# Six-axis robot arm for a rental fleet

## Who needs it
- A rental firm hires out robot arms by the month to small factories, for loading machines and packing.
- Units move between sites, are programmed by beginners and get driven into the ends of their travel.

## What it must do
- Carry 6 kg, with the load's centre up to 100 mm ahead of the tool face and 50 mm off its axis.
- Reach 2 m from the vertical first axis to the tool face.
- Turn at least ±150° on its base.
- Move the first three axes at 90°/s or more, and the three wrist axes at 180°/s or more.
- Repeat a position within ±0.1 mm.
- Hold its pose when the power fails.

## Limits
- Mass: 320 kg at most.
- Fixed base, with its connector housings: within 600 × 500 mm in plan.
- Halls at 5 to 40 °C, with dust, oil mist and splashes.

## What it fits
- The firm's floor plates: four M16 anchors on a 340 mm square.
- Tools to ISO 9409-1-50-4-M6.
- The firm's control cabinet: six 220 V three-phase servo drives, a 24 V supply and cables for two size 24 B connectors.
- Grippers that need 24 V, six signals and air at 6 bar, available at the elbow or beyond.

## Hard use
- A run-in at the end of travel may cost a cheap wear part, but must not break the structure.
- A fitter can restore any axis's zero on site with hand tools.
- A damaged wrist can be exchanged without taking the whole arm apart.

## Volume and cost
- 300 a year.
- Build cost: €13,000 at most.
- Tooling for all the structural parts together: €60,000 at most.

# The design

## What two metres ask of the joints

The worst static case is the arm stretched level. I estimate 55 kg for the upper arm, 26 for the elbow, 15 for the forearm and 4 for the wrist. Their centres lie 0.41, 1.0, 1.5 and 1.8 m from the shoulder, and the payload's lies at 2.0 m. The shoulder (J2) must hold 9.81 × (55×0.41 + 26×1.0 + 15×1.5 + 4×1.8 + 6×2.0) = 885 N m. The same sum about the elbow (J3) gives 254 N m.

At J1 the stretched arm has about 140 kg m² of inertia. Reaching 90°/s in a quarter of a second takes 140 × 6.3 = 880 N m.

Repeatability is the harder demand. At 2 m, a band of 0.2 mm is 0.1 mrad, so a last gear of 200 mm diameter could have only 10 µm of play. Plain gears cannot end these joints. Each joint gets a precision reducer at its output.

## Lengths, and where the motors ride

J2 lies 170 mm ahead of J1, the upper arm is 820 mm long, and the forearm runs 925 mm along a line 192 mm off the elbow axis. Stretched, that is 170 + 820 + 945 + 130 = 2,065 mm to the tool face.

A parallel linkage could keep the J3 motor at the shoulder. It would save 4.9 × 9.81 × 0.82 = 39 N m at J2, about 4%, but it adds a rod and bearings and restricts folding. The motor stays at the elbow.

The wrist motors could sit behind the elbow and drive through nested shafts. In the fork, the two weigh 1.34 kg and cost about 20 N m at J2. That is cheaper than two more long shafts with their bearings, so they go in the fork.

## Three joints that carry the arm

J1 to J3 use bought cycloidal reducers, whose own bearings carry the links. Strain-wave units are lighter, but a hard run-in can make their flexible cup skip teeth, and rental arms will be run in.

With 80% efficiency assumed:
- J1: 7.3 N m × 126.6 gives 740 N m rated; the peak is 2,200.
- J2: 7.3 × 161 gives 940 N m against the 885 needed.
- J3: 3.2 × 126 gives 320 N m against 254.

At 3,000 rpm they turn at 142, 111 and 142°/s. J1 and J2 share one motor type.

## A first axis with a hole through it

Cables outside the base would be the first thing a fork truck tears. J1 therefore has a hollow reducer with a tube of 52 mm bore through it, and its motor stands 120 mm to one side. A 27-tooth pinion drives a 93-tooth gear ahead of the reducer.

This has a price. The two gears have 0.2 mm of play at 93 mm radius. Divided by 36.75, that is 0.12 mm at the tool, or ±0.06 mm.

## Iron up to the elbow, aluminium beyond

The base is grey iron; turret and upper arm are ductile iron. An aluminium upper arm would take about 110 N m off J2, but aluminium has 72 GPa against 170, so the same section would bend 2.4 times as far. The mass limit leaves room for iron.

The upper arm's shank is a closed box, for stiffness in twist, with four windows in its 6 mm inner wall. Counting only the two edge walls, about 9 × 65 mm at 76 mm from the middle, J2's 2,800 N m peak gives 2.8×10⁶ × 81 / 6.8×10⁶ = 33 MPa.

J2 has 55 N m in hand, less than 4 kg at 1.5 m. So elbow housing, barrel, neck and fork are cast in A356 aluminium, with walls of 6 to 8 mm along the barrel and the fork's hollow part.

## A slim forearm and a wrist full of gears

The payload and wrist put 6×9.81×0.235 + 4×9.81×0.06 = 16 N m on J4 or J5, and 2.9 N m on J6. Strain-wave units suit these loads and spaces. They give 39, 22 and 14 N m, at 300, 200 and 390°/s.

J4's drive sits at the elbow and turns the forearm through a 42CrMo4 shaft, 45 mm across with a 24 mm bore. A bearing at the barrel's front supports its far end. An estimated bending moment of 400 N m, still to be tested, gives 400,000 / 8,220 = 49 MPa. A J1 run-in, which can slow the arm at up to 40,000 × 0.2455 / 140 = 70 rad/s², bends it harder; that load has still to be worked out.

Toothed belts run down the fork's two sides. One drives the J5 unit; the other drives a cross shaft and a shimmed mitre pair to J6. J5 therefore turns J6 slightly, and the controller must cancel that.

## Ends of travel, and finding zero again

J2 stops on rubber pads 10 mm high, each round a 7 mm steel bush that limits the squash. J3 and J5 stop on rubber-clad steel pins. On pads like J2's, a J1 run-in at full speed is estimated at 62 kN, which could bend the turret's lug, and a bent turret is no cheap wear part.

J1 therefore stops on turned aluminium cups, 46 mm long and 26 mm across, whose 1.7 mm wall crushes. Its 130 mm² of 6061-T6 carry at most 130 × 310 = 40 kN. The lug is 28 mm wide and widens at its root. Where it is weakest, 17 mm from the load, it sees 40,000 × 17 / 3,800 = 180 MPa, and ductile iron yields at 250 or more. The arm brings ½ × 140 × 2.48² = 430 J, and gears and rotor an estimated 150 J. At an estimated mean of 33 kN, less the 9 kN that the motor may still push, that crushes 580 / 24 = 24 mm of the wall's 40. How the cups fold is to be tested. They leave J1 ±160°, and one M5 screw holds each. The 16 mm left after such a run-in cannot take a second one, which could bend the lug, so a crushed cup must be replaced before the arm works again.

Before any arm goes out on hire J4 needs a stop too, to spare its leads, at the cost of some degrees of its ±180°; its rubber must be thick enough that a run-in at 300°/s does not make the strain-wave unit skip teeth, which is to be tested. That thickness, and the stop's place on barrel and neck, have still to be worked out, and the model doesn't have it yet.

Each axis has two notches, 4 mm wide, that line up at zero and take a piece of key steel. J2 is the most sensitive: 0.05 mm of play at 110 mm radius leaves the tool about 0.9 mm out at full reach. Fine positions must then be taught again.

## Leads that twist and loop

The leads lie once round the inside of the base and rise through the tube. About 1.25 m takes up J1's 160°, or 128° a metre. Two trunks and an air hose loop round the shoulder, run inside the upper arm and end at a junction on the elbow, which also serves the gripper. The four wrist leads pass through J4 and twist 180° over 0.6 m, within the 360° a metre of torsion cable.

## Ten patterns, not ten dies

There are ten cast designs. €60,000 allows €6,000 each, which buys patterns and core boxes but not die-casting tools. All ten are sand cast, with draft, and with stock on machined faces.

Gears are hobbed and case-hardened, with unground flanks; shafts and J1's crush cups are turned. Cover plates and flat gaskets are laser-cut and need no tools. The rubber pads are moulded. Motors, reducers, bearings, belts and seals are bought. There are no second encoders on the outputs, which also serves the cost.

## Building and servicing

J1 is built upside down: reducer into turret, base onto reducer, then the cable tube. Turned onto its foot, it receives the J1 motor, J2 drive and upper arm. Elbow, barrel and J4 are joined on a bench. Neck, fork and wrist follow, then harness and covers.

The J1 to J3 motors come out with the arm in place, but propped, as their brakes leave with them. The wrist leaves at the neck's eight M6 screws, once its leads are unplugged at the junction and drawn out.

## Check against the brief

- **Payload:** to be tested. J2 needs 885 of 940 N m, and that margin of 6% rests on estimated masses and an assumed efficiency.
- **Reach:** met, 2,065 mm.
- **Base rotation:** met, ±160°.
- **Speed:** met; the slowest are J2 at 111°/s and J5 at 200°/s, which takes 200 × 100 / 6 = 3,333 rpm of its motor's 5,000.
- **Repeatability:** to be tested; J1's gears alone can use ±0.06 mm, and the reducers' lost motion must be added.
- **Holding without power:** every motor has a brake, but no brake torque is specified yet; J2's needs 885 / 161 = 5.5 N m. Holding to be tested.
- **Mass:** to be weighed; estimated at 275 kg.
- **Base in plan:** met, 525 × 410 mm.
- **Anchors, tool face, gripper supply:** met, with 18 mm holes on a 340 mm square, four M6 on a 50 mm circle, and 24 V, six signals and air at the elbow. The gripper's own lines run outside from the elbow.
- **Cabinet:** voltage and the size of both connectors match; the firm has yet to confirm that its cables suit their contacts, and that its drives give J1 and J2 11 A each, 33 at peak, and read the encoders.
- **Temperature, dust, mist and splashes:** to be tested. The gear chambers of J1 to J4 and of the wrist head have seals, and connector box and fork covers have gaskets; the turret's cable pocket has none.
- **Run-ins:** not yet met, as J4 lacks the stop that it needs; all the other stops, with J1's crush cups, are still to be tested, once the loads of run-ins at J2, J3 and J5, and of one at J1 on J4's shaft, are worked out. J4 and J6 have no hard stops and rely on the controller, so a J4 fault could overtwist the leads.
- **Zero with hand tools:** met, within the gauge's accuracy, at J2 about 0.9 mm at the tool.
- **Wrist exchange:** met, with eight screws and four plugs.
- **Volume:** 300 a year suits sand casting, at no more than 600 pieces a year from one pattern.
- **Build cost and tooling:** not costed; drives, castings and patterns have to be quoted before release. Sand casting, shared motors and single encoders serve them.

The cable loops at shoulder and elbow remain exposed to snagging. They need a guard before any arm is hired out, and the model has none yet.

design.py (build123d, millimetres) builds the pieces and their assembly, and ends with product, the parts list, where each made piece names the folder of its shop programs. Its other words: bodies: what moves as one, the first standing still; joins: how the copies of a body hold; joints: a tree, each at 0 in the pose drawn; couples: gears, screws, belts and cables; cables: drawn only; order: each copy with the way it comes from, and how far; show: about six seconds of the product at work; stands: false if it is held, hung or bolted down; mounted: what a wall, door or bench holds; yearly: how many are made in a year; spec: the ratings, loads, sizes and flows of such a product; drives: what moves each axis; tools: tool points with their payload. Part 1 of 5:

FILE: design.py
"""Six-axis handling robot: 6 kg payload, 2 m reach."""

import math
from collections import namedtuple
from functools import cache

from build123d import *


# ---------------------------------------------------------------- axes
SHOULDER_X, SHOULDER_Z = 170, 565  # J2, ahead of J1 and above the floor
ARM_L = 820  # J2 to J3
OFFSET = 192  # J3 to the line of J4
FOREARM_L = 925  # along J4, to the wrist centre
FLANGE_X = 130  # wrist centre to the tool face
LEAN, RISE = 30, 18
J2_RANGE, J3_RANGE = (-95, 130), (-160, 75)  # from an upright arm, and from a forearm square to it
OVERRUN = 2  # degrees from the end of a range to its stop, and twice as many ahead of J2

# Each link has its frame: x runs along it, y along the axes of shoulder and elbow.
GROUND = Location()
SHOULDER = Pos(SHOULDER_X, 0, SHOULDER_Z)
ARM = SHOULDER * Rot(0, -90 - LEAN, 0)
ELBOW = Pos((ARM * Pos(ARM_L, 0, 0)).position) * Rot(0, -RISE, 0)
FOREARM = ELBOW * Pos(0, 0, OFFSET)
WRIST = FOREARM * Pos(FOREARM_L, 0, 0)

# ---------------------------------------------------------------- shop sizes
DRAFT, POCKET_DRAFT = 1.2, 2  # degrees
BLEND = 5  # where two bodies of a casting meet
STOCK = 3  # left on a casting where it is machined
LEAD = 0.5  # lead-in chamfer
FIT, WIDE_FIT = 0.04, 0.12  # comes off a pilot, and off a large one that meets a milled face
GRIP, SLIP = 0.01, 0.02  # a bearing's journal stands over by this, k5, and its seat, G7: the inner ring is pressed on, the outer one slides in
FLOAT = 0.5  # end play of the outer ring, in a bearing that only steadies what a reducer locates
GAP = 0.45  # between the turning parts of a bought unit
PITCH = {3: 0.5, 4: 0.7, 5: 0.8, 6: 1, 8: 1.25, 10: 1.5, 12: 1.75, 16: 2}
TAP_DRILL = {3: 2.5, 4: 3.3, 5: 4.2, 6: 5, 8: 6.8, 10: 8.5, 12: 10.2, 16: 14}
CLEARANCE = {3: 3.4, 4: 4.5, 5: 5.5, 6: 6.6, 8: 9, 10: 11, 12: 13.5, 16: 17.5}
CAP_HEAD = {3: 5.5, 4: 7, 5: 8.5, 6: 10, 8: 13, 10: 16, 12: 18, 16: 24}
SUNK_HEAD = 2.24  # ISO 10642, in diameters
HEX_KEY = {3: 2.5, 4: 3, 5: 4, 6: 5, 8: 6, 10: 8, 12: 10, 16: 14}
POINT, HSS_POINT = 0.182, 0.3  # height of a 140 and of a 118 degree drill's point, in diameters
DIAMOND_LAND, DIAMOND_ACROSS = 1.2, 0.75  # a diamond pin's two lands, and its width between the reliefs in diameters
DIAMOND_PRESS, DIAMOND_ROOM = 0.012, 0.5  # its shank's interference (the middle of n6), and the room over its head
MARK_W, MARK_DEEP = 4, 3  # zero marks, for a gauge of key steel


# ---------------------------------------------------------------- planes, patterns and holes
def top(z, x=0, y=0):
    return Plane((x, y, z), (1, 0, 0), (0, 0, 1))


def under(z, x=0, y=0):
    return Plane((x, y, z), (1, 0, 0), (0, 0, -1))


def near(y, x=0, z=0):
    return Plane((x, y, z), (1, 0, 0), (0, -1, 0))


def far(y, x=0, z=0):
    return Plane((x, y, z), (1, 0, 0), (0, 1, 0))


def front(x, y=0, z=0):
    return Plane((x, y, z), (0, 1, 0), (1, 0, 0))


def rear(x, y=0, z=0):
    return Plane((x, y, z), (0, 1, 0), (-1, 0, 0))


def polar(r, angle):
    return r * math.cos(math.radians(angle)), r * math.sin(math.radians(angle))


def ring(circle, count, start=0):
    return [polar(circle / 2, start + k * 360 / count) for k in range(count)]


def corners(u, v):
    return [(u, v), (-u, v), (-u, -v), (u, -v)]


def outward(u, v):
    """A place whose x points away from the origin."""
    return Pos(u, v, 0) * Rot(0, 0, math.degrees(math.atan2(v, u)))


def on(plane, spots=((0, 0),), frame=GROUND):
    """Places at these spots of a plane, with z along its normal."""
    return [frame * plane.location * Pos(u, v, 0) for u, v in spots]


# seats: under the heads, in the product's frame; grip: what the shank passes before its thread bites
Bolts = namedtuple("Bolts", "seats m length grip standard", defaults=["ISO4762"])
# at: the mouths, z out of the metal; depth: of the full diameter; above: counterbore (diameter, height) over the mouth; sink: countersink
Holes = namedtuple("Holes", "at d depth thread length pitch above reamed sink point", defaults=[0, 0, 0, None, False, 0, POINT])
# steps: (diameter, depth) down from the plane, widest first; fits: the diameters that locate a part
Seat = namedtuple("Seat", "plane steps fits", defaults=[()])
# at: on the joint's face, z out of the host, which half of it is pressed into; shank: that half's diameter on a diamond pin, whose head is relieved along x
Dowel = namedtuple("Dowel", "at d length host shank", defaults=[0])
# A notch in a plane, from a spot clear of the metal to the centre of its round end
Mark = namedtuple("Mark", "plane start end")


def clear(bolts, home=GROUND, above=None, past=0):
    """The clearance holes for these bolts, in the piece that stands at home."""
    return Holes([home.inverse() * s for s in bolts.seats], CLEARANCE[bolts.m], bolts.grip + past, above=above)


def threaded(at, m, length, pitch=None, past=None):
    drill, pitch = m - pitch if pitch else TAP_DRILL[m], pitch or PITCH[m]
    return Holes(at, drill, length + (2 * pitch if past is None else past), m, length, pitch)


def tapped(bolts, home=GROUND, wall=0):
    """The tapped holes for these bolts: blind, or through a wall."""
    length = wall + 2 * PITCH[bolts.m] if wall else bolts.length - bolts.grip + 2 * PITCH[bolts.m]
    return threaded([home.inverse() * s * Pos(0, 0, -bolts.grip) for s in bolts.seats], bolts.m, length)


def reamed(name, home=GROUND, mate=False):
    """The hole for this dowel in its host, or in the piece that mates with it."""
    dowel = DOWELS[name]
    d, room = (dowel.d, 1) if not dowel.shank else (dowel.d, DIAMOND_ROOM) if mate else (dowel.shank, 1)
    return Holes([home.inverse() * dowel.at * Rot(180 * mate, 0, 0)], d, dowel.length / 2 + room, reamed=True)


def turned(profile):
    """A round solid on z from (diameter, z) points."""
    with BuildPart() as piece:
        with BuildSketch(Plane.XZ):
            Polygon(*[(d / 2, z) for d, z in profile], align=None)
        revolve(axis=Axis.Z)
    return piece.part


def broken(profile):
    """A profile whose points (diameter, z, size) have become chamfers."""
    out = []
    for k, (d, z, *size) in enumerate(profile):
        for other in (profile[k - 1], profile[(k + 1) % len(profile)]) if size else ():
            share = size[0] / math.hypot((other[0] - d) / 2, other[1] - z)
            out.append((d + (other[0] - d) * share, z + (other[1] - z) * share))
        if not size:
            out.append((d, z))
    return out


def drill(*tables):
    """Cuts holes into the piece being built."""
    cutters = []
    for h in tables:
        mouth = h.above[1] if h.above else 0
        profile = [(0, mouth), *([(h.above[0], mouth), (h.above[0], 0)] if h.above else [])]
        profile += [(h.thread, 0), (h.thread, -h.length), (h.d, -h.length)] if h.thread else [(h.sink, 0), (h.d, (h.d - h.sink) / 2)] if h.sink else [(h.d, 0)]
        cutter = turned([*profile, (h.d, -h.depth), (0, -h.depth - h.point * h.d)])
        cutters += [at * cutter for at in h.at]
    add(cutters, mode=Mode.SUBTRACT)


def bore(*seats):
    """Cuts stepped round seats into the piece being built; each fit has a lead-in."""
    cutters = []
    for seat in seats:
        profile, level = [(0, 0)], 0
        for d, depth in seat.steps:
            profile += [(d + 2 * LEAD, level), (d, level - LEAD)] if d in seat.fits else [(d, level)]
            level = -depth
            profile.append((d, level))
        cutters.append(seat.plane.location * turned([*profile, (0, level)]))
    add(cutters, mode=Mode.SUBTRACT)


def skim(plane, size=(2400, 2400), height=20):
    """Faces the piece being built down to a plane."""
    with Locations(plane):
        Box(*size, height, align=(Align.CENTER, Align.CENTER, Align.MIN), mode=Mode.SUBTRACT)


def notch(*marks):
    """Cuts zero marks into the piece being built."""
    for plane, start, end in marks:
        with BuildSketch() as face:
            SlotCenterPoint((Vector(start) + Vector(end)) / 2, end, MARK_W)
        add(slab(face.sketch, plane.offset(-MARK_DEEP), MARK_DEEP + 1, 0), mode=Mode.SUBTRACT)


def outline(*points):
    """A face from corners (x, y) or (x, y, radius)."""
    with BuildSketch() as face:
        Polygon(*[p[:2] for p in points], align=None)
        for x, y, *radius in points:
            if radius:
                fillet(face.vertices().sort_by_distance((x, y, 0))[0], radius[0])
    return face.sketch


def oblong(x0, x1, y0, y1, r):
    return outline((x0, y0, r), (x1, y0, r), (x1, y1, r), (x0, y1, r))


def both_sides(half):
    """A face from the corners on one side of the x axis."""
    return outline(*[(x, -y, *radius) for x, y, *radius in half], *half[::-1])


def disc(d, x=0, y=0):
    with BuildSketch() as face:
        with Locations((x, y)):
            Circle(d / 2)
    return face.sketch


def slab(face, plane, height, draft=DRAFT, edge=0):
    """A drafted block that stands on a plane, with its far edges rounded."""
    with BuildPart() as block:
        with BuildSketch(plane):
            add(face)
        extrude(amount=height, taper=draft)
        if edge:
            fillet(block.faces().sort_by(Axis(plane.origin, plane.z_dir))[-1].edges(), edge)
    return block.part


def slab_back(face, plane, height, draft=DRAFT, edge=0):
    """The same block, behind the plane."""
    return slab(face, plane, height, draft, edge).mirror(plane)


def parted(face, ahead, behind, edge=0, plane=Plane.XZ, draft=DRAFT):
    """A block that is drafted both ways from the parting plane."""
    return slab(face, plane, ahead, draft, edge) + slab_back(face, plane, behind, draft, edge)


def spun(points, axis=Axis.Z):
    """A cast round body from corners (x, z) or (x, z, radius) in the plane y = 0."""
    half = outline(*points)
    with BuildPart() as piece:
        with BuildSketch(Plane.XZ):
            add(half)
        revolve(axis=axis)
    return piece.part


def rod(d, plane, length):
    with BuildPart() as piece:
        with BuildSketch(plane):
            Circle(d / 2)
        extrude(amount=length)
    return piece.part


# ---------------------------------------------------------------- bought drives
# Lengths run from the output face toward the motor.
Cycloidal = namedtuple("Cycloidal", "carrier case flange flange_from flange_to length cranks crank_circle ratio")
J1_UNIT = Cycloidal(176, 199, 250, 47, 69, 79, 3, 124, 36.75)
J2_UNIT = Cycloidal(160, 182, 221, 45, 65, 80, 3, 108, 161)
J3_UNIT = Cycloidal(120, 132, 159, 43, 57, 70, 2, 72, 126)
CARRIER_PROUD = 8  # the carrier stands out of the case
StrainWave = namedtuple("StrainWave", "output proud nose flange flange_from flange_to back length ratio")
J4_UNIT = StrainWave(76, 3, 90, 115, 12, 21, 90, 48.5, 50)
J5_UNIT = StrainWave(38, 6, 63, 79, 14, 21, 56, 29, 80)
J6_UNIT = StrainWave(56, 4, 63, 79, 32, 39, 50, 71, 50)
# Servo motors; plugs: (distance behind the flange, diameter) for power and encoder
Servo = namedtuple("Servo", "size corner flange pilot pilot_h circle m shaft shaft_l collar body_l cap length plugs")
SERVO_130 = Servo(130, 165, 12, 110, 5, 145, 8, 22, 45, 7, 100, 108, 175, ((78, 24), (145, 18)))
SERVO_100 = Servo(100, 135, 10, 95, 3, 115, 8, 19, 40, 5, 122, 92, 158, ((95, 24), (141, 18)))
SERVO_60 = Servo(60, 78, 6, 50, 3, 70, 4, 11, 25, 4, 100, 54, 125, ((80, 10), (112, 10)))
SERVO_40 = Servo(40, 54, 5, 30, 2.5, 46, 4, 8, 25, 4, 86, 38, 108, ((75, 10), (97, 10)))
POWER, SIGNAL = 0, 1
CODINGS = {POWER: [(0, 0.12)], SIGNAL: [(0, 0.06), (120, 0.06)]}  # a socket's keys, by direction and width in diameters: neither kind takes the other's plug
KEYS = {22: (6, 6, 28), 19: (6, 6, 25), 11: (4, 4, 16)}  # DIN 6885 A: shaft: width, height, length
KEY_DEPTH = {6: 3.5, 4: 2.5}  # in the shaft
FLAT = 0.5  # depth of the flat under a set screw
CORD, GROOVE_W, GROOVE_DEEP = 2, 2.7, 1.55  # O-rings and their grooves
SEAL_WASHER = (12, 18, 2)  # captive on each carrier screw, whose hole lies inside the O-ring
Gear = namedtuple("Gear", "module teeth start end backlash")

# ---------------------------------------------------------------- base
FOOT, FOOT_R, FOOT_H, FOOT_OPENING = 410, 35, 20, 300
RELIEF_W, RELIEF_IN, RELIEF_H = 170, 40, 4  # under each side of the foot, between the corner pads
ANCHOR_PITCH, ANCHOR_D, ANCHOR_SEAT = 340, 18, 34  # for four M16 anchors
DRUM_D, BASE_H, BASE_WALL = 400, 227, 12  # the wall
DECK_UNDER, DECK_Z, DECK_RIB = 138, 160, 10  # the deck that carries the J1 reducer
NECK_X, NECK_W, BOX_TOP = -215, 154, 192
BASE_WINDOW = (96, 80, 85)  # width, height and middle of the cable way into the box
OUTLET_ANGLE, OUTLET_R, OUTLET_Z, OUTLET_RIB = 120, 75, 149, 24  # the grease's way out from under the J1 reducer
LUG_X, LUG_UNDER = -275, 195
LUG_PLAN = [(LUG_X, 25, 6), (-257, 55, 12), (-170, 73)]  # the stop lug widens toward the drum
STOP_R, STOP_SIZE, STOP_SEAT = 252, (35, 40, 33), 16  # J1 stop: its radius, its block, and the screw's seat above the lug
STOP_SUNK, STOP_SLANT, STOP_CORNER = 8, 18, 3  # the block stands in a pocket, and its sides are slanted to meet the buffers flat
GASKET, GASKET_T, GASKET_GAP = 144, 2, 1.6  # between base and box; the thickness of every flat gasket, free and squeezed
PANEL_X, PLATE_T, PANEL_GASKET_W, PANEL_LUG = -287, 5, 7, 14  # inner face of the connector plate; its gasket
BOX_X, BOX_W, BOX_H, BOX_R, BOX_WALL, BOX_FLOOR = PANEL_X + GASKET_GAP, 240, 172, 10, 5, 7
BOX_Z, BOX_SCREWS = BOX_TOP - BOX_H / 2, 62
BOX_DEEP = NECK_X - GASKET_GAP - BOX_X
SOCKET_Y, SOCKET_CUT, SOCKET_HOLES = (-30, 30), (35, 112), (32, 130)  # heavy-duty connectors, size 24 B
HATCH_Y, HATCH, HATCH_WINDOW, HATCH_SCREWS, HATCH_T = 78.5, (52, 114), (40, 88), 51, 3  # one for the cell and one for the board
BOARD_SIZE, BOARD_HOLES, BOARD_T, BOARD_PLUG_Y, STANDOFF_H = (38, 84), (30, 76), 1.6, 24, 8
HOLDER_SCREWS, EARTH_Z = 35, 36
AIR_HOSE, AIR_THREAD, AIR_Z = 6, (12, 1), 176  # for the gripper
GRIP_Z, GRIP_SIZE, GRIP_POSTS, POST_H = 92, (88, 66, 10), 24, 35  # the cord grip behind the connectors
# The leads that leave the base: diameter; connector and height in the box; place in the J1 tube
Lead = namedtuple("Lead", "d socket z x y")
LEADS = {"J1 power": Lead(11, 0, 92, 3, 7), "J1 encoder": Lead(7, 1, 92, 3, 18), "J2 power": Lead(11, 0, 76, 8, -13), "J2 encoder": Lead(7, 1, 76, 16, -3),
         "power trunk": Lead(13, 0, 108, -12, -7), "signal trunk": Lead(13, 1, 108, -12, 7)}
EARTH_LEAD, EARTH_PLACE, AIR_PLACE = 5, (-5, -19), (-21.5, 0)
TUBE_D, TUBE_BORE, TUBE_FLANGE, TUBE_FLANGE_T, TUBE_TOP = 60, 52, 96, 6, 319
TUBE_LEAD, TUBE_LEAD_ANGLE = 1, 30  # width and slope of the cone that leads the tube's O-ring into the deck from below
COIL_R, COIL_Z, COIL_BEND = 120, 56, 58  # the leads lie once round the inside of the base

# ---------------------------------------------------------------- turret
TURRET_Z = DECK_Z + J1_UNIT.flange_to  # its underside
RIM_TOP, STEP_D, STEP_TOP, BROW_TOP = 251, 336, 280, 312
WALL_Y, COLUMN_Y, COLUMN_BACK, TURRET_WALL = -98, -58, 12, 12
HOUSING_D, SWEEP_R, SWEEP_END = 250, 145, -72  # shoulder housing; the hollow in the side wall that the arm's boss turns in
LEDGE_X, LEDGE_Z = -24, 500
WALL_BACK, WALL_FOOT, COLUMN_FOOT = (-142, 345), (118, 315), (195, 340)
EYE_BOSS, EYE_TOP = 30, 720
DUCT_X, DUCT_W, DUCT_TOP, DUCT_Z, DUCT_FLOOR = -215, 140, 338, 287, -170
COVER_PLATE_T, DUCT_PLATE = 3, (132, 94)
HOOD_Y, HOOD_SCREWS, HOOD_RIM, HOOD_BLEND = -170, [(-60, 288), (34, 288), (66, 330), (10, 380)], 8, 12
DOG_X, DOG_W, DOG_TOP = 275, 28, 258
DOG_ROOT = [(DRUM_D / 2 - 25, 48), (STOP_R - 22, DOG_W / 2 - 1)]  # the wedge that carries the dog
HOLD_R, HOLD_ANGLES = 184, (35, 145)  # holes in the rim that it is screwed down by for milling
CHAMBER_D, CHAMBER_TOP, POCKET_FLOOR = 202, 297, 328  # gear chamber and cable pocket
PINION_ROOM, PINION_FLOOR = 70, 260  # the chamber's bay for the pinion
J1_GEAR, J1_PINION = Gear(2, 93, 4, 22, 0.1), Gear(2, 27, 0, 20, 0.1)
J1_CENTRES = J1_GEAR.module * (J1_GEAR.teeth + J1_PINION.teeth) / 2
J1_GEAR_Z, J1_PINION_Z, J1_MOTOR_Z, J1_PAD = 272, 275, 322, 70
J1_BEARING, J1_SEAL, J1_SEAL_Z = (80, 100, 10), (60, 80, 8), 309  # bore, outside, width
J2_MOTOR_Y, J2_MOTOR_SEAT = 9, 172
CLIP_D, CLIP_W, CLIP_WALL, CLIP_REACH, CLIP_T = 28, 15, 2.8, 22, 2  # P-clips for the harness
PAD_D, PAD_H, ELBOW_PAD_D, ELBOW_PAD_H = 26, 10, 32, 20  # rubber stop pads
BUFFER_R, BUFFER_H, BUFFER_WALL, BUFFER_FLOOR = 245.5, 46, 1.7, 6  # J1's crush cups, as wide as the pads; their radius centres them on the stop block
STRETCH = 0.5  # a pad's bore under the pin that it grips
BUSH_D, BUSH_H, BUSH_HEAD = 15, 7, (17, 2)  # the steel that a stop pad gives way to
PIN_D, PIN_DEEP, PIN_HEAD, PIN_SUNK, PIN_BOSS = 20, 40, (22, 3), 7, 48  # the elbow's stop pin, inside its pad

# ---------------------------------------------------------------- upper arm
ARM_IN, BOSS_END, CARRIER_Y = -106, -62, -95  # inner face, end of the bosses, the reducers' output faces
SHOULDER_D, ELBOW_D = 220, 168
SHANK = ((170, 82), (700, 69))  # x and half width
CROWN = [(-130, -141), (-25, -145, 300), (150, -179, 300), (420, -178, 3000), (690, -172, 300), (805, -146, 300), (930, -141)]  # the outer face: x, y
ARM_EDGE, ARM_WALL = 9, 9
SHOULDER_RECESS, SHOULDER_FLOOR, SHOULDER_KEYHOLE = 172, -113, (130, 43)
ELBOW_RECESS, ELBOW_FLOOR, ELBOW_KEYHOLE = 132, -117, (105, 40)
PANEL, PANEL_FLOOR = ((222, 42), (735, 36)), -171
ARM_BOSS_AT, ARM_BOSS_D, ARM_BOSS_Y = (164, 48), 22, -179  # the small boss on the outer face
CHANNEL, CHANNEL_FLOOR, ARM_INNER_WALL = (185, 690), -162, 6  # the shank is a closed box
ARM_COVER_T, ARM_SLOTS, ARM_SLOT, ARM_CLIP_X, CLIP_FLOOR = 2, (245, 450), (80, 42), 347, -146
# Its windows, for the leads, their clip and the core: x, length, width
ARM_WINDOWS = [*[(x, ARM_SLOT[0] + 8, ARM_SLOT[1] + 6) for x in ARM_SLOTS], (ARM_CLIP_X, 38, 82), (620, 56, 40)]
POCKET = (18, 6)  # for the drain plugs, and for the screws that hold the arm while it is milled
# Stop lugs: radius; each flank's direction and its offset from the axis, which land it flat on its pad
SHOULDER_LUG = (172, (SWEEP_END - 90 + J2_RANGE[1] + 2 * OVERRUN, PAD_H - 2), (90 + J2_RANGE[0] - OVERRUN, SHOULDER_Z - LEDGE_Z - PAD_H + 2))
ELBOW_PAD_AT = (71, 80)
PIN_ANGLE = math.degrees(math.atan2(ELBOW_PAD_AT[1], ELBOW_PAD_AT[0])) - 90
ELBOW_LUG = (120, (PIN_ANGLE - J3_RANGE[0] + OVERRUN, ELBOW_PAD_D / 2 - 1), (PIN_ANGLE - J3_RANGE[1] - OVERRUN + 360, 1 - ELBOW_PAD_D / 2))

# ---------------------------------------------------------------- elbow and barrel
DRUM_R, DRUM_BACK = 96, 25
GUSSET_Y, GUSSET = -45, ((98, 22), (182, 116))
BARREL_D, BARREL_WALL, ELBOW_WALL = 167, 6, 8  # the walls
ELBOW_REAR, ELBOW_FRONT, BARREL_FRONT, END_WALL = 37, 208, 420, 16
BLOCK_FRONT, BLOCK_Y, BLOCK_Z = 145, 88, (138, 263)
SADDLE_X, SADDLE_W, SADDLE_TOP, SADDLE_SCREWS = (152, 190), 84, 278, 32  # pad for a user's load
PORTS = {"large": ((107, 175), -BLOCK_Y, 36), "upper": ((81, 231), -BLOCK_Y, 24), "small": ((122, 231), -BLOCK_Y, 12), "gusset": ((111, 80), GUSSET_Y + 1, 24)}  # x z, y, thread
PLUGS = {36: (1.5, 16, 42, 5, 19), 24: (1.5, 14, 29, 4, 12), 12: (1.5, 12, 17, 3, 6), 10: (1, 8, 14, 3, 5)}  # screw plugs: pitch, length, collar, its height, key
TAPER_PLUG = (12, 1.5, 10, 6)  # DIN 906, which lies flush: thread, pitch, length, key
J3_MOTOR_Y, J3_MOTOR_POCKET = -3, 140
COVER_D, COVER_WALL, CONE_X, TAIL_X, TAIL_D = 162, 4, -113, -186, 94
INLET_X, INLET_D, INLET_BOSS, INLET_Y, INLET_SLOT = -55, 32, 48, 86, 8  # cable inlet, with a slot that lets the cover off the leads
INLET_WAYS = ring(16, 6)  # x and z of the holes in its grommet, each of which grips one lead
JUNCTION_AT, JUNCTION = (109, 200), (72, 104, 32)  # where the harness splits
TRUNK_PLUG, SMALL_PLUG = 28, 10
# By diameter and coding: y and z from the middle of its rear face; the small ones in the order J4, J5, J6
JUNCTION_SOCKETS = {(TRUNK_PLUG, POWER): [(0, -35)], (TRUNK_PLUG, SIGNAL): [(0, -5)], (SMALL_PLUG, POWER): [(6, 18), (-6, 42), (-6, 18)], (SMALL_PLUG, SIGNAL): [(6, 42), (-6, 30), (6, 30)]}
CASE_X, CASE_FLANGE, CASE_D, CASE_WALL, CASE_CHAMBER = 23, 154, 128, 10, 60  # J4 gear case
CASE_LEDGE = (50, 13)  # keeps the motor's screw holes blind
J4_GEAR, J4_PINION = Gear(1, 51, 0, 9, 0.06), Gear(1, 31, 10, 20, 0.06)
J4_CENTRES = J4_GEAR.module * (J4_GEAR.teeth + J4_PINION.teeth) / 2
J4_OUTPUT_X, J4_INPUT_X, J4_INPUT_D, J4_BORE, J4_GEAR_T = 101.5, 47, 42, 29, 10
LINER_D, LINER_BORE, LINER_PRESS, LINER_SEAL, LINER_SEAL_Z = 25, 21, 0.07, (25, 35, 7), 2
WRIST_LEAD, WRIST_LEADS = 6, corners(4, 4)  # diameter, and places in the hollow J4 drive
SHAFT_D, SHAFT_BORE, SHAFT_FLANGE, SHAFT_FLANGE_T = 45, 24, 84, 12  # J4 extension shaft
SHAFT_HEAD, SHAFT_HEAD_L, SHAFT_RAMP, SHAFT_PILOT, SHAFT_CIRCLE = 58, 20, 25, 34, 46  # its head, which the hub is bolted to
HUB_X, HUB_WEB_X, HUB_D, HUB_PILOT, BARREL_PILOT = 385, 409, 125, 80, 80
J4_BEARING, J4_BEARING_X, J4_SEAL = (100, 125, 13), 391, (125, 145, 10)

# ---------------------------------------------------------------- forearm and wrist; x from the wrist centre, but for the neck's flange and the tensioners
NECK_FLANGE_X, NECK_FLANGE_T, NECK_FLANGE_D, NECK_D, NECK_BORE, NECK_PILOT, SPIGOT_H = BARREL_FRONT + 1, 12, 165, 100, 40, 46, 4
FORK_REAR, FORK_Y, FORK_R, FORK_WALL, FORK_SIDE, FORK_END_WALL = -400, 63, 51, 6, 8, 14  # the walls
SLOT_X, SLOT_Y, ACCESS_D = -128, 45, 70
J5_STOP_X, J5_STOP_PIN, J5_STOP_PAD = -80, (10, 35), (20, 16)  # a rubber-clad pin behind the near cheek, which the head meets at 138 degrees
J5_STOP_REAMER = 9.98  # a stock undersize reamer, as only the press fit holds that pin in its through hole
DRESS_X, DRESS_Y = SLOT_X - 6, 38  # tapped holes on top of the fork, for the clip of the gripper's hoses
LID_X, LID_DEEP, LID_WALL, LID_SEAT, LID_SCREWS, LID_SCREW_Z = -381, 31, 4, 10, (-345, -230, -115, 0), 44.5  # the covers' walls and screws
HEAD_W, HEAD_FRONT, HEAD_BORE, HEAD_FLOOR = 86, 69, 38, -29
NOSE_D, NOSE_PLATE, NOSE_FRONT, NOSE_SEAL = 85, 10, 118, (63, 75, 6)
TOOL_D, TOOL_RECESS, TOOL_CIRCLE, TOOL_DOWEL = 63, 31.5, 50, 6  # ISO 9409-1-50-4-M6
J5_OUTPUT_Y, J6_OUTPUT_X = -39, 108
J5_BEARING, J5_BEARING_Y, CROSS_BEARING = (60, 78, 10), 48, (10, 22, 6)
SLEEVE_Y, SLEEVE_END, CROSS_D, STUB_D = 32, 62, 10, 8
CROSS_SEAL, CROSS_SEAL_Y, HEAD_PORT_X = (10, 19, 7), 39, 20
MITRE_MODULE, MITRE_TEETH, MITRE_FACE, MITRE_BACK, MITRE_HUB, MITRE_SCREW = 1.25, 24, 7, 31, 22, 26
BELT_PITCH, BELT_W, MOTOR_TEETH, DRIVEN_TEETH, BELT_TEETH = 3, 9, 24, 30, {"J5": 150, "J6": 200}  # HTD 3M
PULLEY_Y, PULLEY_HUB, PULLEY_FLANGE, PULLEY_FACE = 69, 7.5, 1.2, 10.3
MOTOR_PLATE, MOTOR_PLATE_T, MOTOR_PLATE_SCREWS, MOTOR_WINDOW = (96, 62), 5, (35, 24), (-28, 28, -24, 35)
BELT_SLACK, BELT_TAKE_UP = 5, 2  # travel of a motor plate: forward, to lift the belt over the flanges, and back
TENSIONER, TENSIONER_X, JACK_Z = (10, 30, 9), 60, 3.5


def shank_half(x):
    (x0, w0), (x1, w1) = SHANK
    return w0 + (w1 - w0) * (x - x0) / (x1 - x0)


def belt_centres(teeth):
    """The distance at which a belt of so many teeth is taut."""
    r1, r2 = (n * BELT_PITCH / (2 * math.pi) for n in (MOTOR_TEETH, DRIVEN_TEETH))
    c = teeth * BELT_PITCH / 2
    for _ in range(6):
        a = math.asin((r2 - r1) / c)
        c = (teeth * BELT_PITCH - r1 * (math.pi - 2 * a) - r2 * (math.pi + 2 * a)) / (2 * math.cos(a))
    return c


MOTOR_X = {axis: -belt_centres(teeth) for axis, teeth in BELT_TEETH.items()}

# ---------------------------------------------------------------- where the pieces lie
QUARTER, HALF, FLIP = Rot(0, 0, 90), Rot(0, 0, 180), Rot(180, 0, 0)
SQUEEZED = Pos(0, 0, (GASKET_GAP - GASKET_T) / 2)  # a flat gasket on its face
BOX_AT = front(BOX_X, 0, BOX_Z).location
GASKET_AT = front(NECK_X - GASKET_GAP, 0, BOX_Z).location * SQUEEZED
PANEL_AT = front(PANEL_X - PLATE_T, 0, BOX_Z).location
SOCKET_AT = [rear(PANEL_X - PLATE_T, y, BOX_Z).location for y in SOCKET_Y]
HATCH_AT = {name: PANEL_AT * Pos(way * HATCH_Y, 0, -HATCH_T - GASKET_GAP) for name, way in (("cell", -1), ("board", 1))}
BATTERY_AT, BOARD_AT = HATCH_AT["cell"] * Pos(0, 0, HATCH_T), HATCH_AT["board"] * Pos(0, 0, HATCH_T + STANDOFF_H)
BOX_GRIP_AT = front(PANEL_X + POST_H, 0, GRIP_Z).location
AIR_INLET_AT = rear(PANEL_X - PLATE_T, HATCH_Y, AIR_Z).location
STOP_AT = top(BASE_H, -STOP_R).location
TUBE_AT = top(DECK_UNDER).location
J1_AT, J1_GEAR_AT = top(DECK_Z).location, top(J1_GEAR_Z).location * QUARTER
J1_MOTOR_AT = top(J1_MOTOR_Z, 0, J1_CENTRES).location
J1_PINION_AT = top(J1_PINION_Z, 0, J1_CENTRES).location * QUARTER
HOOD_AT, DUCT_AT = near(HOOD_Y).location, rear(DUCT_X, 0, DUCT_Z).location
J2_CASE_AT, J2_CARRIER_AT = SHOULDER * far(CARRIER_Y).location, ARM * far(CARRIER_Y).location
J2_MOTOR_AT = SHOULDER * far(J2_MOTOR_Y).location * Rot(0, 0, 180)
ARM_COVER_AT = ARM * far(ARM_IN - ARM_COVER_T).location
J3_CASE_AT, J3_CARRIER_AT = ELBOW * far(CARRIER_Y).location, ARM * far(CARRIER_Y, ARM_L).location
J3_MOTOR_AT = ELBOW * far(J3_MOTOR_Y).location * Rot(0, 0, -90)
JUNCTION_PLACE = ELBOW * far(BLOCK_Y, *JUNCTION_AT).location
CASE_AT = FOREARM * front(CASE_X).location
J4_AT = FOREARM * rear(J4_OUTPUT_X).location
J4_GEAR_AT = FOREARM * front(J4_INPUT_X - J4_GEAR_T).location * Rot(0, 0, -90)
J4_MOTOR_AT = FOREARM * rear(CASE_X, 0, -J4_CENTRES).location
J4_PINION_AT = FOREARM * front(CASE_X + SERVO_60.collar, 0, -J4_CENTRES).location * Rot(0, 0, -90)
SHAFT_AT, HUB_AT, BARREL_AT = (FOREARM * front(x).location for x in (J4_OUTPUT_X, HUB_X, ELBOW_FRONT))
FORK_SIDES = {"J5": near(-FORK_Y), "J6": far(FORK_Y)}
SIDE_AT = {axis: WRIST * side.location for axis, side in FORK_SIDES.items()}
LID_AT = {axis: at * Pos(0, 0, GASKET_GAP) for axis, at in SIDE_AT.items()}
MOTOR_PLATE_AT = {axis: at * Pos(MOTOR_X[axis], 0, 0) for axis, at in SIDE_AT.items()}
WRIST_MOTOR_AT = {axis: at * Plane((0, 0, 0), (0, 1, 0), (0, 0, -1)).location for axis, at in MOTOR_PLATE_AT.items()}
TENSIONER_AT = {axis: at * Pos(TENSIONER_X, 0, 0) for axis, at in MOTOR_PLATE_AT.items()}
MOTOR_PULLEY_AT = {axis: at * Pos(0, 0, PULLEY_Y - FORK_Y) * QUARTER for axis, at in MOTOR_PLATE_AT.items()}
DRIVEN_PULLEY_AT = {axis: at * Pos(0, 0, PULLEY_Y - FORK_Y) * QUARTER for axis, at in SIDE_AT.items()}
J5_AT = WRIST * near(J5_OUTPUT_Y).location
CROSS_AT = WRIST * far(0).location * QUARTER
J6_AT = WRIST * rear(J6_OUTPUT_X).location
J6_MITRE_AT = WRIST * front(0).location * Rot(0, 0, 180 / MITRE_TEETH)
J6_INPUT_AT = J6_MITRE_AT * Pos(0, 0, J6_OUTPUT_X) * Rot(180, 0, 0)
NOSE_AT, TOOL_AT = WRIST * front(HEAD_FRONT).location, WRIST * front(J6_OUTPUT_X).location
J5_STOP_AT = WRIST * near(-FORK_Y, J5_STOP_X).location


def on_side_wall(x, z, angle):
    """A place on the drafted edge of the turret's side wall, facing this angle."""
    y = (WALL_Y + COLUMN_Y) / 2
    return Pos(x, y, z) * Rot(0, 90 - angle, 0) * Pos(0, 0, y * math.tan(math.radians(DRAFT))) * Rot(DRAFT, 0, 0)


def on_shoulder(r, angle):
    return SHOULDER_X + polar(r, angle)[0], SHOULDER_Z + polar(r, angle)[1]


J1_BUFFERS = [near(-DOG_W / 2, BUFFER_R, DOG_TOP - 15).location, far(DOG_W / 2, BUFFER_R, DOG_TOP - 15).location]
J2_PADS = [on_side_wall(20, LEDGE_Z, 90), on_side_wall(*on_shoulder(SWEEP_R + 13.5, SWEEP_END), SWEEP_END + 90)]
ELBOW_PAD = ELBOW * near(COLUMN_Y, *ELBOW_PAD_AT).location
CLIPS = {"turret": [far(COLUMN_BACK, 40, 600).location],  # the bundle runs along a clip's y, and its screw lies toward x
         "upper arm": [ARM * far(CLIP_FLOOR, ARM_CLIP_X).location * Rot(0, 0, -90)],
         "elbow": [ELBOW * far(DRUM_BACK, -90, 78).location * Rot(0, 0, 30)]}
# Where the earth leads are screwed to machined faces of the castings, one on each screw
EARTHS = {"base": on(under(DECK_UNDER), [polar(70, angle) for angle in (108, 132)]), "turret": [far(J2_MOTOR_Y, *on_shoulder(78, angle)).location for angle in (260, 100)],
          "upper arm": [CLIPS["upper arm"][0] * Pos(-CLIP_REACH - 3, 0, 0)]}
# J1 is greased from above and empties under its reducer; the plug in the turret lets the air out.
NIPPLES = {"turret": [far(J1_CENTRES + 68, 0, 300).location, far(J2_MOTOR_Y, SHOULDER_X + 77, SHOULDER_Z).location],
           "elbow": [ELBOW * far(J3_MOTOR_Y, 0, -59).location, FOREARM * rear(CASE_X, 20, 13).location]}
DRAINS = {"turret": [rear(DUCT_FLOOR + 1, 0, DUCT_Z).location],
          "upper arm": [ARM * near(SHOULDER_FLOOR + POCKET[1], *polar(62, 132)).location, ARM * near(ELBOW_FLOOR + POCKET[1], ARM_L + 42).location],
          "elbow": [FOREARM * rear(CASE_X, -18, 14).location]}
TAPER_PORTS = {"base": [Rot(0, 0, OUTLET_ANGLE) * front(DRUM_D / 2 - 0.5, 0, OUTLET_Z).location], "wrist": [WRIST * top(HEAD_W / 2, HEAD_PORT_X).location, WRIST * rear(-HEAD_W / 2).location]}
PORT_AT = {name: near(y, *at) for name, (at, y, _) in PORTS.items()}

# Cap screws are class 12.9. In or on aluminium they are tightened to 2 N m (M4), 4 (M5), 7 (M6) and 17 (M8): under 175 MPa beneath the head.
# The J3 case screws, whose heads bear on the reducer's steel flange, are tightened to 15 N m.
# All but the earth screws and those of covers and hatches are set with thread-locking fluid.
BOX_PLATE_SPOTS = [(u, v) for u in (-110, 0, 110) for v in (-76, 0, 76) if u or v]
ARM_COVER_SPOTS = [(x, way * (shank_half(x) - 12)) for x in (215, 395, 530, 665) for way in (1, -1)]
SHOULDER_CLUSTERS = [polar(r, at + turn) for at in (60, 180, 300) for r, turn in ((67, -17), (67, 0), (67, 17), (47, 0))]
ELBOW_CLUSTERS = [(u, way * v) for way in (1, -1) for u, v in ((-26, 39), (0, 42), (26, 39))]
NECK_SPOTS = [polar(57, at + turn) for at in range(0, 360, 90) for turn in (30, 60)]
LID_SPOTS = [(x, way * LID_SCREW_Z) for x in LID_SCREWS for way in (1, -1)]


def case_bolts(unit, at, circle, count, m, length, start=0):
    return Bolts(on(under(unit.flange_from), ring(circle, count, start), at), m, length, unit.flange_to - unit.flange_from)


def motor_bolts(servo, places, length, count=4):
    return Bolts([s for at in places for s in on(top(servo.flange), ring(servo.circle, count, 135), at)], servo.m, length, servo.flange)


def each(places, plane, spots=((0, 0),)):
    return [s for at in places for s in on(plane, spots, at)]


BOLTS = {
    "Box screw": Bolts(on(under(BOX_DEEP - BOX_FLOOR), corners(BOX_SCREWS, BOX_SCREWS), BOX_AT), 6, 20, BOX_FLOOR + GASKET_GAP),
    "Panel screw": Bolts(on(under(0), BOX_PLATE_SPOTS, PANEL_AT), 5, 20, PLATE_T + GASKET_GAP, "ISO7380"),
    "Socket screw": Bolts(each(SOCKET_AT, top(5), corners(SOCKET_HOLES[0] / 2, SOCKET_HOLES[1] / 2)), 4, 10, 5),
    "Board screw": Bolts(on(top(BOARD_T), corners(BOARD_HOLES[0] / 2, BOARD_HOLES[1] / 2), BOARD_AT), 3, 6, BOARD_T),
    "Battery screw": Bolts(on(top(2), [(0, -HOLDER_SCREWS), (0, HOLDER_SCREWS)], BATTERY_AT), 3, 5, 2),
    "Hatch screw": Bolts(each(HATCH_AT.values(), under(0), [(0, -HATCH_SCREWS), (0, HATCH_SCREWS)]), 4, 10, HATCH_T + GASKET_GAP, "ISO7380"),
    "Cord grip screw": Bolts(on(top(GRIP_SIZE[2]), [(0, -GRIP_POSTS), (0, GRIP_POSTS)], BOX_GRIP_AT), 5, 16, GRIP_SIZE[2]),
    "Earth stud": Bolts(on(front(PANEL_X, -HATCH_Y, EARTH_Z)), 6, 16, 0),
    "Earth screw": Bolts(sum(EARTHS.values(), []), 6, 10, 0),
    "Stop block screw": Bolts(on(top(STOP_SEAT), frame=STOP_AT), 16, 45, STOP_SEAT + STOP_SUNK),
    "Tube screw": Bolts(on(under(DECK_UNDER - TUBE_FLANGE_T), ring(82, 4, 45)), 5, 16, TUBE_FLANGE_T),
    "J1 carrier screw": Bolts(on(under(DECK_UNDER - SEAL_WASHER[2]), [polar(70, at + turn) for at in (60, 180, 300) for turn in (-25.5, -8.5, 8.5, 25.5)]), 12, 40, DECK_Z - DECK_UNDER + SEAL_WASHER[2]),
    "J1 case screw": case_bolts(J1_UNIT, J1_AT, 228, 12, 10, 40, 15),
    "Centre gear screw": Bolts(on(top(10), ring(110, 6), J1_GEAR_AT), 5, 20, 10),
    "J1 end screw": Bolts(on(under(-3), frame=J1_PINION_AT), 6, 20, 5),
    "J1 motor screw": motor_bolts(SERVO_130, [J1_MOTOR_AT], 25),
    "Buffer screw": Bolts(each(J1_BUFFERS, top(BUFFER_FLOOR)), 5, 16, BUFFER_FLOOR),
    "Pad screw": Bolts(each(J2_PADS, top(BUSH_H)), 5, 14, BUSH_H, "ISO10642"),
    "Access plate screw": Bolts(on(top(COVER_PLATE_T), HOOD_SCREWS, HOOD_AT), 5, 12, COVER_PLATE_T),
    "Rear plate screw": Bolts(on(top(COVER_PLATE_T), [(-57, 0), (57, 0)], DUCT_AT), 5, 12, COVER_PLATE_T),
    "J2 case screw": case_bolts(J2_UNIT, J2_CASE_AT, 201, 16, 10, 35, 11.25),
    "J2 motor screw": motor_bolts(SERVO_130, [J2_MOTOR_AT], 25),
    "J2 end screw": Bolts(on(under(16), frame=J2_CASE_AT), 6, 55, J2_MOTOR_Y - SERVO_130.shaft_l - CARRIER_Y - 16),
    "Shoulder screw": Bolts(on(near(SHOULDER_FLOOR - SEAL_WASHER[2]), SHOULDER_CLUSTERS, ARM), 12, 35, CARRIER_Y - SHOULDER_FLOOR + SEAL_WASHER[2]),
    "Arm cover screw": Bolts(on(far(ARM_IN), ARM_COVER_SPOTS, ARM), 5, 10, ARM_COVER_T, "ISO7380"),
    "Clip screw": Bolts(each(sum(CLIPS.values(), []), top(CLIP_T, CLIP_REACH)), 6, 12, CLIP_T),
    "Elbow screw": Bolts(on(near(ELBOW_FLOOR - SEAL_WASHER[2], ARM_L), ELBOW_CLUSTERS, ARM), 12, 40, CARRIER_Y - ELBOW_FLOOR + SEAL_WASHER[2]),
    "J3 case screw": case_bolts(J3_UNIT, J3_CASE_AT, 146, 16, 6, 30, 11.25),
    "J3 motor screw": motor_bolts(SERVO_100, [J3_MOTOR_AT], 22),
    "J3 end screw": Bolts(on(under(14), frame=J3_CASE_AT), 6, 50, J3_MOTOR_Y - SERVO_100.shaft_l - CARRIER_Y - 14),
    "Elbow pad screw": Bolts(on(top(ELBOW_PAD_H - PIN_SUNK), frame=ELBOW_PAD), 6, 70, ELBOW_PAD_H - PIN_SUNK + PIN_DEEP),
    "Junction screw": Bolts(on(top(JUNCTION[2]), [(0, -31), (0, 31)], JUNCTION_PLACE), 5, 40, JUNCTION[2]),
    "Saddle screw": Bolts(on(top(SADDLE_TOP, sum(SADDLE_X) / 2), [(0, -SADDLE_SCREWS), (0, SADDLE_SCREWS)], ELBOW), 6, 8, 0, "ISO7380"),
    "Barrel screw": Bolts(on(rear(ELBOW_FRONT - END_WALL), ring(104, 8, 22.5), FOREARM), 8, 30, END_WALL),
    "Gear case screw": Bolts(on(under(0), ring(141, 8, 157.5)[:6], CASE_AT), 6, 25, ELBOW_REAR - CASE_X),
    "J4 unit screw": case_bolts(J4_UNIT, J4_AT, 102, 12, 4, 18),
    "J4 gear screw": Bolts(on(under(0), ring(35.5, 6), J4_GEAR_AT), 3, 14, J4_GEAR_T),
    "J4 motor screw": motor_bolts(SERVO_60, [J4_MOTOR_AT], 14),
    "Shaft screw": Bolts(on(top(SHAFT_FLANGE_T), ring(66, 12), SHAFT_AT), 4, 18, SHAFT_FLANGE_T),
    "Hub screw": Bolts(on(top(HUB_WEB_X - HUB_X), ring(SHAFT_CIRCLE, 8, 22.5), HUB_AT), 6, 35, HUB_WEB_X - HUB_X),
    "Rear cover screw": Bolts([FOREARM * Pos(CASE_X + 6, 0, 0) * Rot(turn, 0, 0) * Pos(0, 0, COVER_D / 2 - 0.3) for turn in range(45, 360, 90)], 4, 12, (COVER_D - CASE_FLANGE) / 2 - 0.3, "ISO10642"),
    "Neck screw": Bolts(on(front(NECK_FLANGE_X + 8), NECK_SPOTS, FOREARM), 6, 20, 8),
    "Fork screw": Bolts(on(front(FORK_REAR + FORK_END_WALL), ring(56, 8, 22.5), WRIST), 6, 25, FORK_END_WALL),
    "Fork cover screw": Bolts(each(LID_AT.values(), top(LID_SEAT), LID_SPOTS), 4, 20, LID_SEAT + GASKET_GAP),
    "Motor plate screw": Bolts(each(MOTOR_PLATE_AT.values(), top(MOTOR_PLATE_T), corners(*MOTOR_PLATE_SCREWS)), 4, 12, MOTOR_PLATE_T),
    "Wrist motor screw": motor_bolts(SERVO_40, WRIST_MOTOR_AT.values(), 10, 2),
    "Tensioner screw": Bolts(each(TENSIONER_AT.values(), top(TENSIONER[2]), [(0, -10), (0, 10)]), 4, 16, TENSIONER[2]),
    "J5 unit screw": Bolts(on(top(J5_UNIT.flange_to), ring(71, 6), J5_AT), 4, 14, J5_UNIT.flange_to - J5_UNIT.flange_from),
    "Head screw": Bolts(on(far(HEAD_FLOOR), ring(27, 6), WRIST), 5, 16, HEAD_FLOOR - J5_OUTPUT_Y),
    "Sleeve screw": Bolts(on(top(HEAD_W / 2 + 12), ring(49, 6), CROSS_AT), 4, 20, 12),
    "J6 unit screw": case_bolts(J6_UNIT, J6_AT, 71, 6, 4, 16, 30),
    "Nose screw": Bolts(on(top(NOSE_PLATE), corners(35.5, 35.5), NOSE_AT), 5, 20, NOSE_PLATE),
    "Tool flange screw": Bolts(on(top(10), ring(46, 8, 22.5), TOOL_AT), 4, 16, 10),
}
# Set screws by their tips, with z pointing back along them; all M4
SIDEWAYS = Rot(0, 90, 0)
SET_SCREWS = {
    "Pulley set screw": (4, [at * Pos(STUB_D / 2 - FLAT, 0, PULLEY_HUB / 2) * SIDEWAYS for at in (*MOTOR_PULLEY_AT.values(), *DRIVEN_PULLEY_AT.values())]),
    "Mitre set screw": (6, [at * Pos(CROSS_D / 2 - FLAT, 0, MITRE_SCREW) * SIDEWAYS for at in (CROSS_AT, J6_MITRE_AT)]),
    "Pinion set screw": (5, [J4_PINION_AT * QUARTER * Pos(SERVO_60.shaft / 2, 0, 5) * SIDEWAYS]),
    "Jack screw": (20, [at * Pos(MOTOR_PLATE[0] / 2, 0, JACK_Z) * SIDEWAYS for at in MOTOR_PLATE_AT.values()]),
}
# Each clocks a joint that a pilot centres. The round one, beside the neck's wide pilot, is ISO 2338. The diamond pins are pressed in to their shoulders,
# reliefs toward and away from the axis, so that each takes up about 0.1 either way in its distance from the pilot
DOWELS = {
    "J1 carrier dowel": Dowel(top(DECK_Z).location * outward(*polar(52, 60)), 8, 16, "Base", shank=6),
    "J1 case dowel": Dowel(J1_AT * under(J1_UNIT.flange_to, 114).location, 8, 16, "Turret", shank=6),
    "J2 case dowel": Dowel(J2_CASE_AT * under(J2_UNIT.flange_to, 100.5).location, 8, 16, "Turret", shank=6),
    "J2 carrier dowel": Dowel(J2_CARRIER_AT * outward(*polar(60, 95)), 8, 16, "Upper arm", shank=6),
    "J3 carrier dowel": Dowel(J3_CARRIER_AT * outward(-42, -24), 6, 12, "Upper arm", shank=4),
    "J3 case dowel": Dowel(J3_CASE_AT * under(J3_UNIT.flange_to).location * outward(0, -73), 6, 12, "Elbow housing", shank=4),
    "Barrel dowel": Dowel(BARREL_AT * Pos(52, 0, 0), 6, 12, "Elbow housing", shank=4),
    "Hub dowel": Dowel(HUB_AT * Pos(SHAFT_CIRCLE / 2, 0, 0), 5, 12, "Extension shaft", shank=4),
    "Neck dowel": Dowel(FOREARM * front(NECK_FLANGE_X, 52).location, 6, 12, "Forearm hub"),
    "Fork dowel": Dowel(WRIST * front(FORK_REAR, 36).location, 6, 12, "Neck", shank=4),
    "Head dowel": Dowel(WRIST * near(J5_OUTPUT_Y).location * outward(*polar(13.5, 30)), 4, 8, "Wrist head", shank=3),
    "Tool flange dowel": Dowel(TOOL_AT * under(0).location * outward(0, -23), 5, 10, "Tool flange", shank=4),
}

# At an axis's zero its two marks lie in line and take the gauge: J2 with the arm upright, J3 with the forearm square to it
MARKS = {
    "Base": [Mark(top(BASE_H), (0, 206), (0, 182))],
    "Turret": [Mark(under(TURRET_Z), (0, -206), (0, -182)), Mark(near(COLUMN_Y, SHOULDER_X, SHOULDER_Z), (132, 0), (106, 0))],
    "Upper arm": [Mark(far(BOSS_END), (0, 116), (0, 92)), Mark(far(BOSS_END, ARM_L), (0, 90), (0, 67))],
    "Elbow housing": [Mark(near(COLUMN_Y), (102, 0), (76, 0))],
    "Barrel": [Mark(top(BARREL_FRONT - ELBOW_FRONT), (0, 90), (0, 78))],
    "Neck": [Mark(rear(NECK_FLANGE_X), (0, -89), (0, -76))],
    "Fork": [Mark(top(FORK_R), (0, -40), (0, -49))],
    "Wrist head": [Mark(top(HEAD_W / 2), (0, -48), (0, -30))],
    "Wrist nose": [Mark(top(NOSE_FRONT - HEAD_FRONT), (0, -47), (0, -41))],
    "Tool flange": [Mark(top(FLANGE_X - J6_OUTPUT_X), (0, -36), (0, -28))],
}


def some(name, start, end):
    return BOLTS[name]._replace(seats=BOLTS[name].seats[start:end])


def mouths(places, home=GROUND):
    return [home.inverse() * at for at in places]


def taper_ports(places, deep, home=GROUND):
    m, pitch, length, _ = TAPER_PLUG
    return threaded(mouths(places, home), m, length + 2 * pitch, pitch)._replace(depth=deep)


# ---------------------------------------------------------------- what is machined on the castings, by the side it is cut from
BASE_TOP_SEATS = [Seat(top(DECK_Z + 5), [(J1_UNIT.carrier, 5), (TUBE_D, DECK_Z + 6 - DECK_UNDER)], (J1_UNIT.carrier, TUBE_D))]
BASE_UNDER_SEAT = Seat(under(DECK_UNDER - 2 * STOCK), [(166, 2 * STOCK)])
BASE_UNDER_HOLES = [Holes(on(under(0), [(-ANCHOR_PITCH / 2 + 45, FOOT / 2 - 18), (ANCHOR_PITCH / 2 - 45, 18 - FOOT / 2)]), 8, FOOT_H + 2, reamed=True), tapped(BOLTS["Tube screw"]), clear(BOLTS["J1 carrier screw"]), tapped(some("Earth screw", 0, 2))]
BASE_TOP_HOLES = [Holes(on(top(FOOT_H - 2), corners(ANCHOR_PITCH / 2, ANCHOR_PITCH / 2)), ANCHOR_D, FOOT_H, above=(ANCHOR_SEAT, 3)), tapped(BOLTS["Stop block screw"], wall=BASE_H - STOP_SUNK - LUG_UNDER),
                  reamed("J1 carrier dowel"), Holes(on(top(DECK_Z), [polar(OUTLET_R, OUTLET_ANGLE)]), 8.5, DECK_Z - OUTLET_Z)]
BASE_SIDE_HOLES = [tapped(BOLTS["Box screw"]), taper_ports(TAPER_PORTS["base"], DRUM_D / 2 - OUTLET_R + 5)._replace(point=HSS_POINT)]
BOX_HOLES = [tapped(BOLTS["Panel screw"], BOX_AT), clear(BOLTS["Box screw"], BOX_AT, (13, 3))]

TURRET_FACES = {"near": (near(HOOD_Y, 3, 335), (190, 140)), "rear": (rear(DUCT_X, 0, DUCT_Z), (160, 140)), "top": (top(J1_MOTOR_Z, 0, J1_CENTRES + 15), (200, 164))}
TURRET_SEATS = {
    "pilot": Seat(under(TURRET_Z), [(J1_UNIT.case, 20)], (J1_UNIT.case,)),
    "bearing": Seat(under(CHAMBER_TOP), [(J1_BEARING[1] + SLIP, J1_BEARING[2] + FLOAT), (J1_BEARING[1] - 7, J1_BEARING[2] + 1.5), (J1_SEAL[1], J1_SEAL_Z + J1_SEAL[2] - CHAMBER_TOP), (TUBE_D + 4, POCKET_FLOOR + 3 - CHAMBER_TOP)], (J1_BEARING[1] + SLIP, J1_SEAL[1])),
    "near": Seat(near(COLUMN_Y, SHOULDER_X, SHOULDER_Z), [(J2_UNIT.flange + 3, CARRIER_Y + J2_UNIT.flange_to - COLUMN_Y), (J2_UNIT.case, CARRIER_Y + J2_UNIT.length + 2 - COLUMN_Y), (SERVO_130.pilot, COLUMN_BACK + 1 - COLUMN_Y)], (J2_UNIT.case, SERVO_130.pilot)),
    "far": Seat(far(COLUMN_BACK, SHOULDER_X, SHOULDER_Z), [(J2_MOTOR_SEAT, COLUMN_BACK - J2_MOTOR_Y), (SERVO_130.pilot, COLUMN_BACK - J2_MOTOR_Y + 6)], (SERVO_130.pilot,)),
    "top": Seat(top(J1_MOTOR_Z, 0, J1_CENTRES), [(SERVO_130.pilot, 6)], (SERVO_130.pilot,)),
}
TURRET_HOLES = {
    "under": [tapped(BOLTS["J1 case screw"]), Holes(on(under(TURRET_Z), [polar(HOLD_R, -angle) for angle in HOLD_ANGLES]), CLEARANCE[6], RIM_TOP + 4 - TURRET_Z), reamed("J1 case dowel")],
    "near": [tapped(BOLTS["J2 case screw"]), tapped(BOLTS["Access plate screw"]), reamed("J2 case dowel")],
    "far": [tapped(BOLTS["J2 motor screw"]), tapped(some("Clip screw", 0, 1)), tapped(some("Earth screw", 2, 4)), threaded(NIPPLES["turret"][:1], 6, 8, past=28), threaded(NIPPLES["turret"][1:], 6, 8, past=16)],
    "rear": [tapped(BOLTS["Rear plate screw"]), threaded(DRAINS["turret"], 10, 10, 1, 62)._replace(above=(16, 3))],
    "top": [tapped(BOLTS["J1 motor screw"])],
    "jig": [tapped(some("Buffer screw", 0, 1), wall=DOG_W), tapped(BOLTS["Pad screw"]), threaded(on(top(EYE_TOP + 1, SHOULDER_X, -42)), 12, 22)],
}

ARM_OUTER_SEATS = [Seat(near(SHOULDER_FLOOR - STOCK), [(SHOULDER_RECESS - 2, STOCK)]), Seat(near(ELBOW_FLOOR - STOCK, ARM_L), [(ELBOW_RECESS - 2, STOCK)])]
ARM_INNER_SEATS = [Seat(far(CARRIER_Y + 5, x), [(unit.carrier, 5)], (unit.carrier,)) for x, unit in ((0, J2_UNIT), (ARM_L, J3_UNIT))]
ARM_DRAIN_SEATS = [Seat(Plane(at * Pos(0, 0, POCKET[1] + STOCK)), [(POCKET[0], POCKET[1] + STOCK)]) for at in mouths(DRAINS["upper arm"], ARM)]
ARM_CLAMP_SEATS = [Seat(far(CARRIER_Y + 5, x + u, v), [(POCKET[0], POCKET[1] + 5)]) for x, spots in ((0, SHOULDER_CLUSTERS[3::4]), (ARM_L, ELBOW_CLUSTERS[1::3])) for u, v in spots]
ARM_CLIP_FACE = (far(CLIP_FLOOR, ARM_CLIP_X), (30, 74))
ARM_OUTER_HOLES = [clear(BOLTS["Shoulder screw"], ARM), clear(BOLTS["Elbow screw"], ARM), threaded(mouths(DRAINS["upper arm"], ARM), 10, 18, 1)]
ARM_INNER_HOLES = [tapped(BOLTS["Arm cover screw"], ARM), tapped(some("Clip screw", 1, 2), ARM), tapped(some("Earth screw", 4, 5), ARM), reamed("J2 carrier dowel", ARM), reamed("J3 carrier dowel", ARM)]

ELBOW_FACES = {"rear": (rear(ELBOW_REAR, 0, OFFSET), (200, 180)), "front": (front(ELBOW_FRONT, 0, OFFSET), (200, 200)),
               "near": (near(-BLOCK_Y, 90, OFFSET + 8), (130, 150)), "top": (top(SADDLE_TOP, sum(SADDLE_X) / 2), (60, 100))}
ELBOW_SEATS = {
    "rear": [Seat(rear(ELBOW_REAR, 0, OFFSET), [(CASE_D, END_WALL + 2)], (CASE_D,))],
    "front": [Seat(front(ELBOW_FRONT, 0, OFFSET), [(BARREL_PILOT, END_WALL + STOCK + 2)], (BARREL_PILOT,))],
    "near": [Seat(near(COLUMN_Y), [(J3_UNIT.flange + 2, CARRIER_Y + J3_UNIT.flange_to - COLUMN_Y), (J3_UNIT.case, CARRIER_Y + J3_UNIT.length + 2 - COLUMN_Y)], (J3_UNIT.case,))],
    "far": [Seat(far(J3_MOTOR_Y + STOCK), [(J3_MOTOR_POCKET, STOCK), (SERVO_100.pilot, STOCK + SERVO_100.pilot_h + 0.05), (44, 25)], (SERVO_100.pilot,))],
}
PIN_SEAT = Seat(near(COLUMN_Y, *ELBOW_PAD_AT), [(PIN_D, PIN_DEEP)], (PIN_D,))
ELBOW_BACK_FACE = Seat(rear(ELBOW_FRONT - END_WALL - 5, 0, OFFSET), [(122, 5)])
ELBOW_HOLES = {
    "rear": [tapped(BOLTS["Gear case screw"], ELBOW, END_WALL)],
    "front": [clear(BOLTS["Barrel screw"], ELBOW), reamed("Barrel dowel", ELBOW)],
    "near": [tapped(BOLTS["J3 case screw"], ELBOW), tapped(BOLTS["Elbow pad screw"], ELBOW), reamed("J3 case dowel", ELBOW),
             *[threaded([PORT_AT[name].location], m, 13, PLUGS[m][0], 3)._replace(above=(PLUGS[m][2] + 2, 2) if name == "gusset" else None) for name, (_, _, m) in PORTS.items()]],
    "far": [tapped(BOLTS["J3 motor screw"], ELBOW), tapped(some("Clip screw", 2, 3), ELBOW), tapped(BOLTS["Junction screw"], ELBOW, 10), threaded(mouths(NIPPLES["elbow"][:1], ELBOW), 6, 8, past=14)],
    "top": [tapped(BOLTS["Saddle screw"], ELBOW)],
}
COVER_SEAT = Seat(front(ELBOW_REAR), [(CASE_FLANGE, ELBOW_REAR - CASE_X + 1)], (CASE_FLANGE,))
COVER_INLET = Seat(far(INLET_Y, INLET_X), [(INLET_D, 13)], (INLET_D,))
COVER_HOLES = Holes(mouths(each(BOLTS["Rear cover screw"].seats, top(0.8)), FOREARM), CLEARANCE[4], COVER_WALL + 2, sink=SUNK_HEAD * 4 + 2 * 0.8)

NECK_SPIGOTS = [(rear(NECK_FLANGE_X), HUB_PILOT - WIDE_FIT, SPIGOT_H), (front(FOREARM_L + FORK_REAR), NECK_PILOT - FIT, SPIGOT_H)]
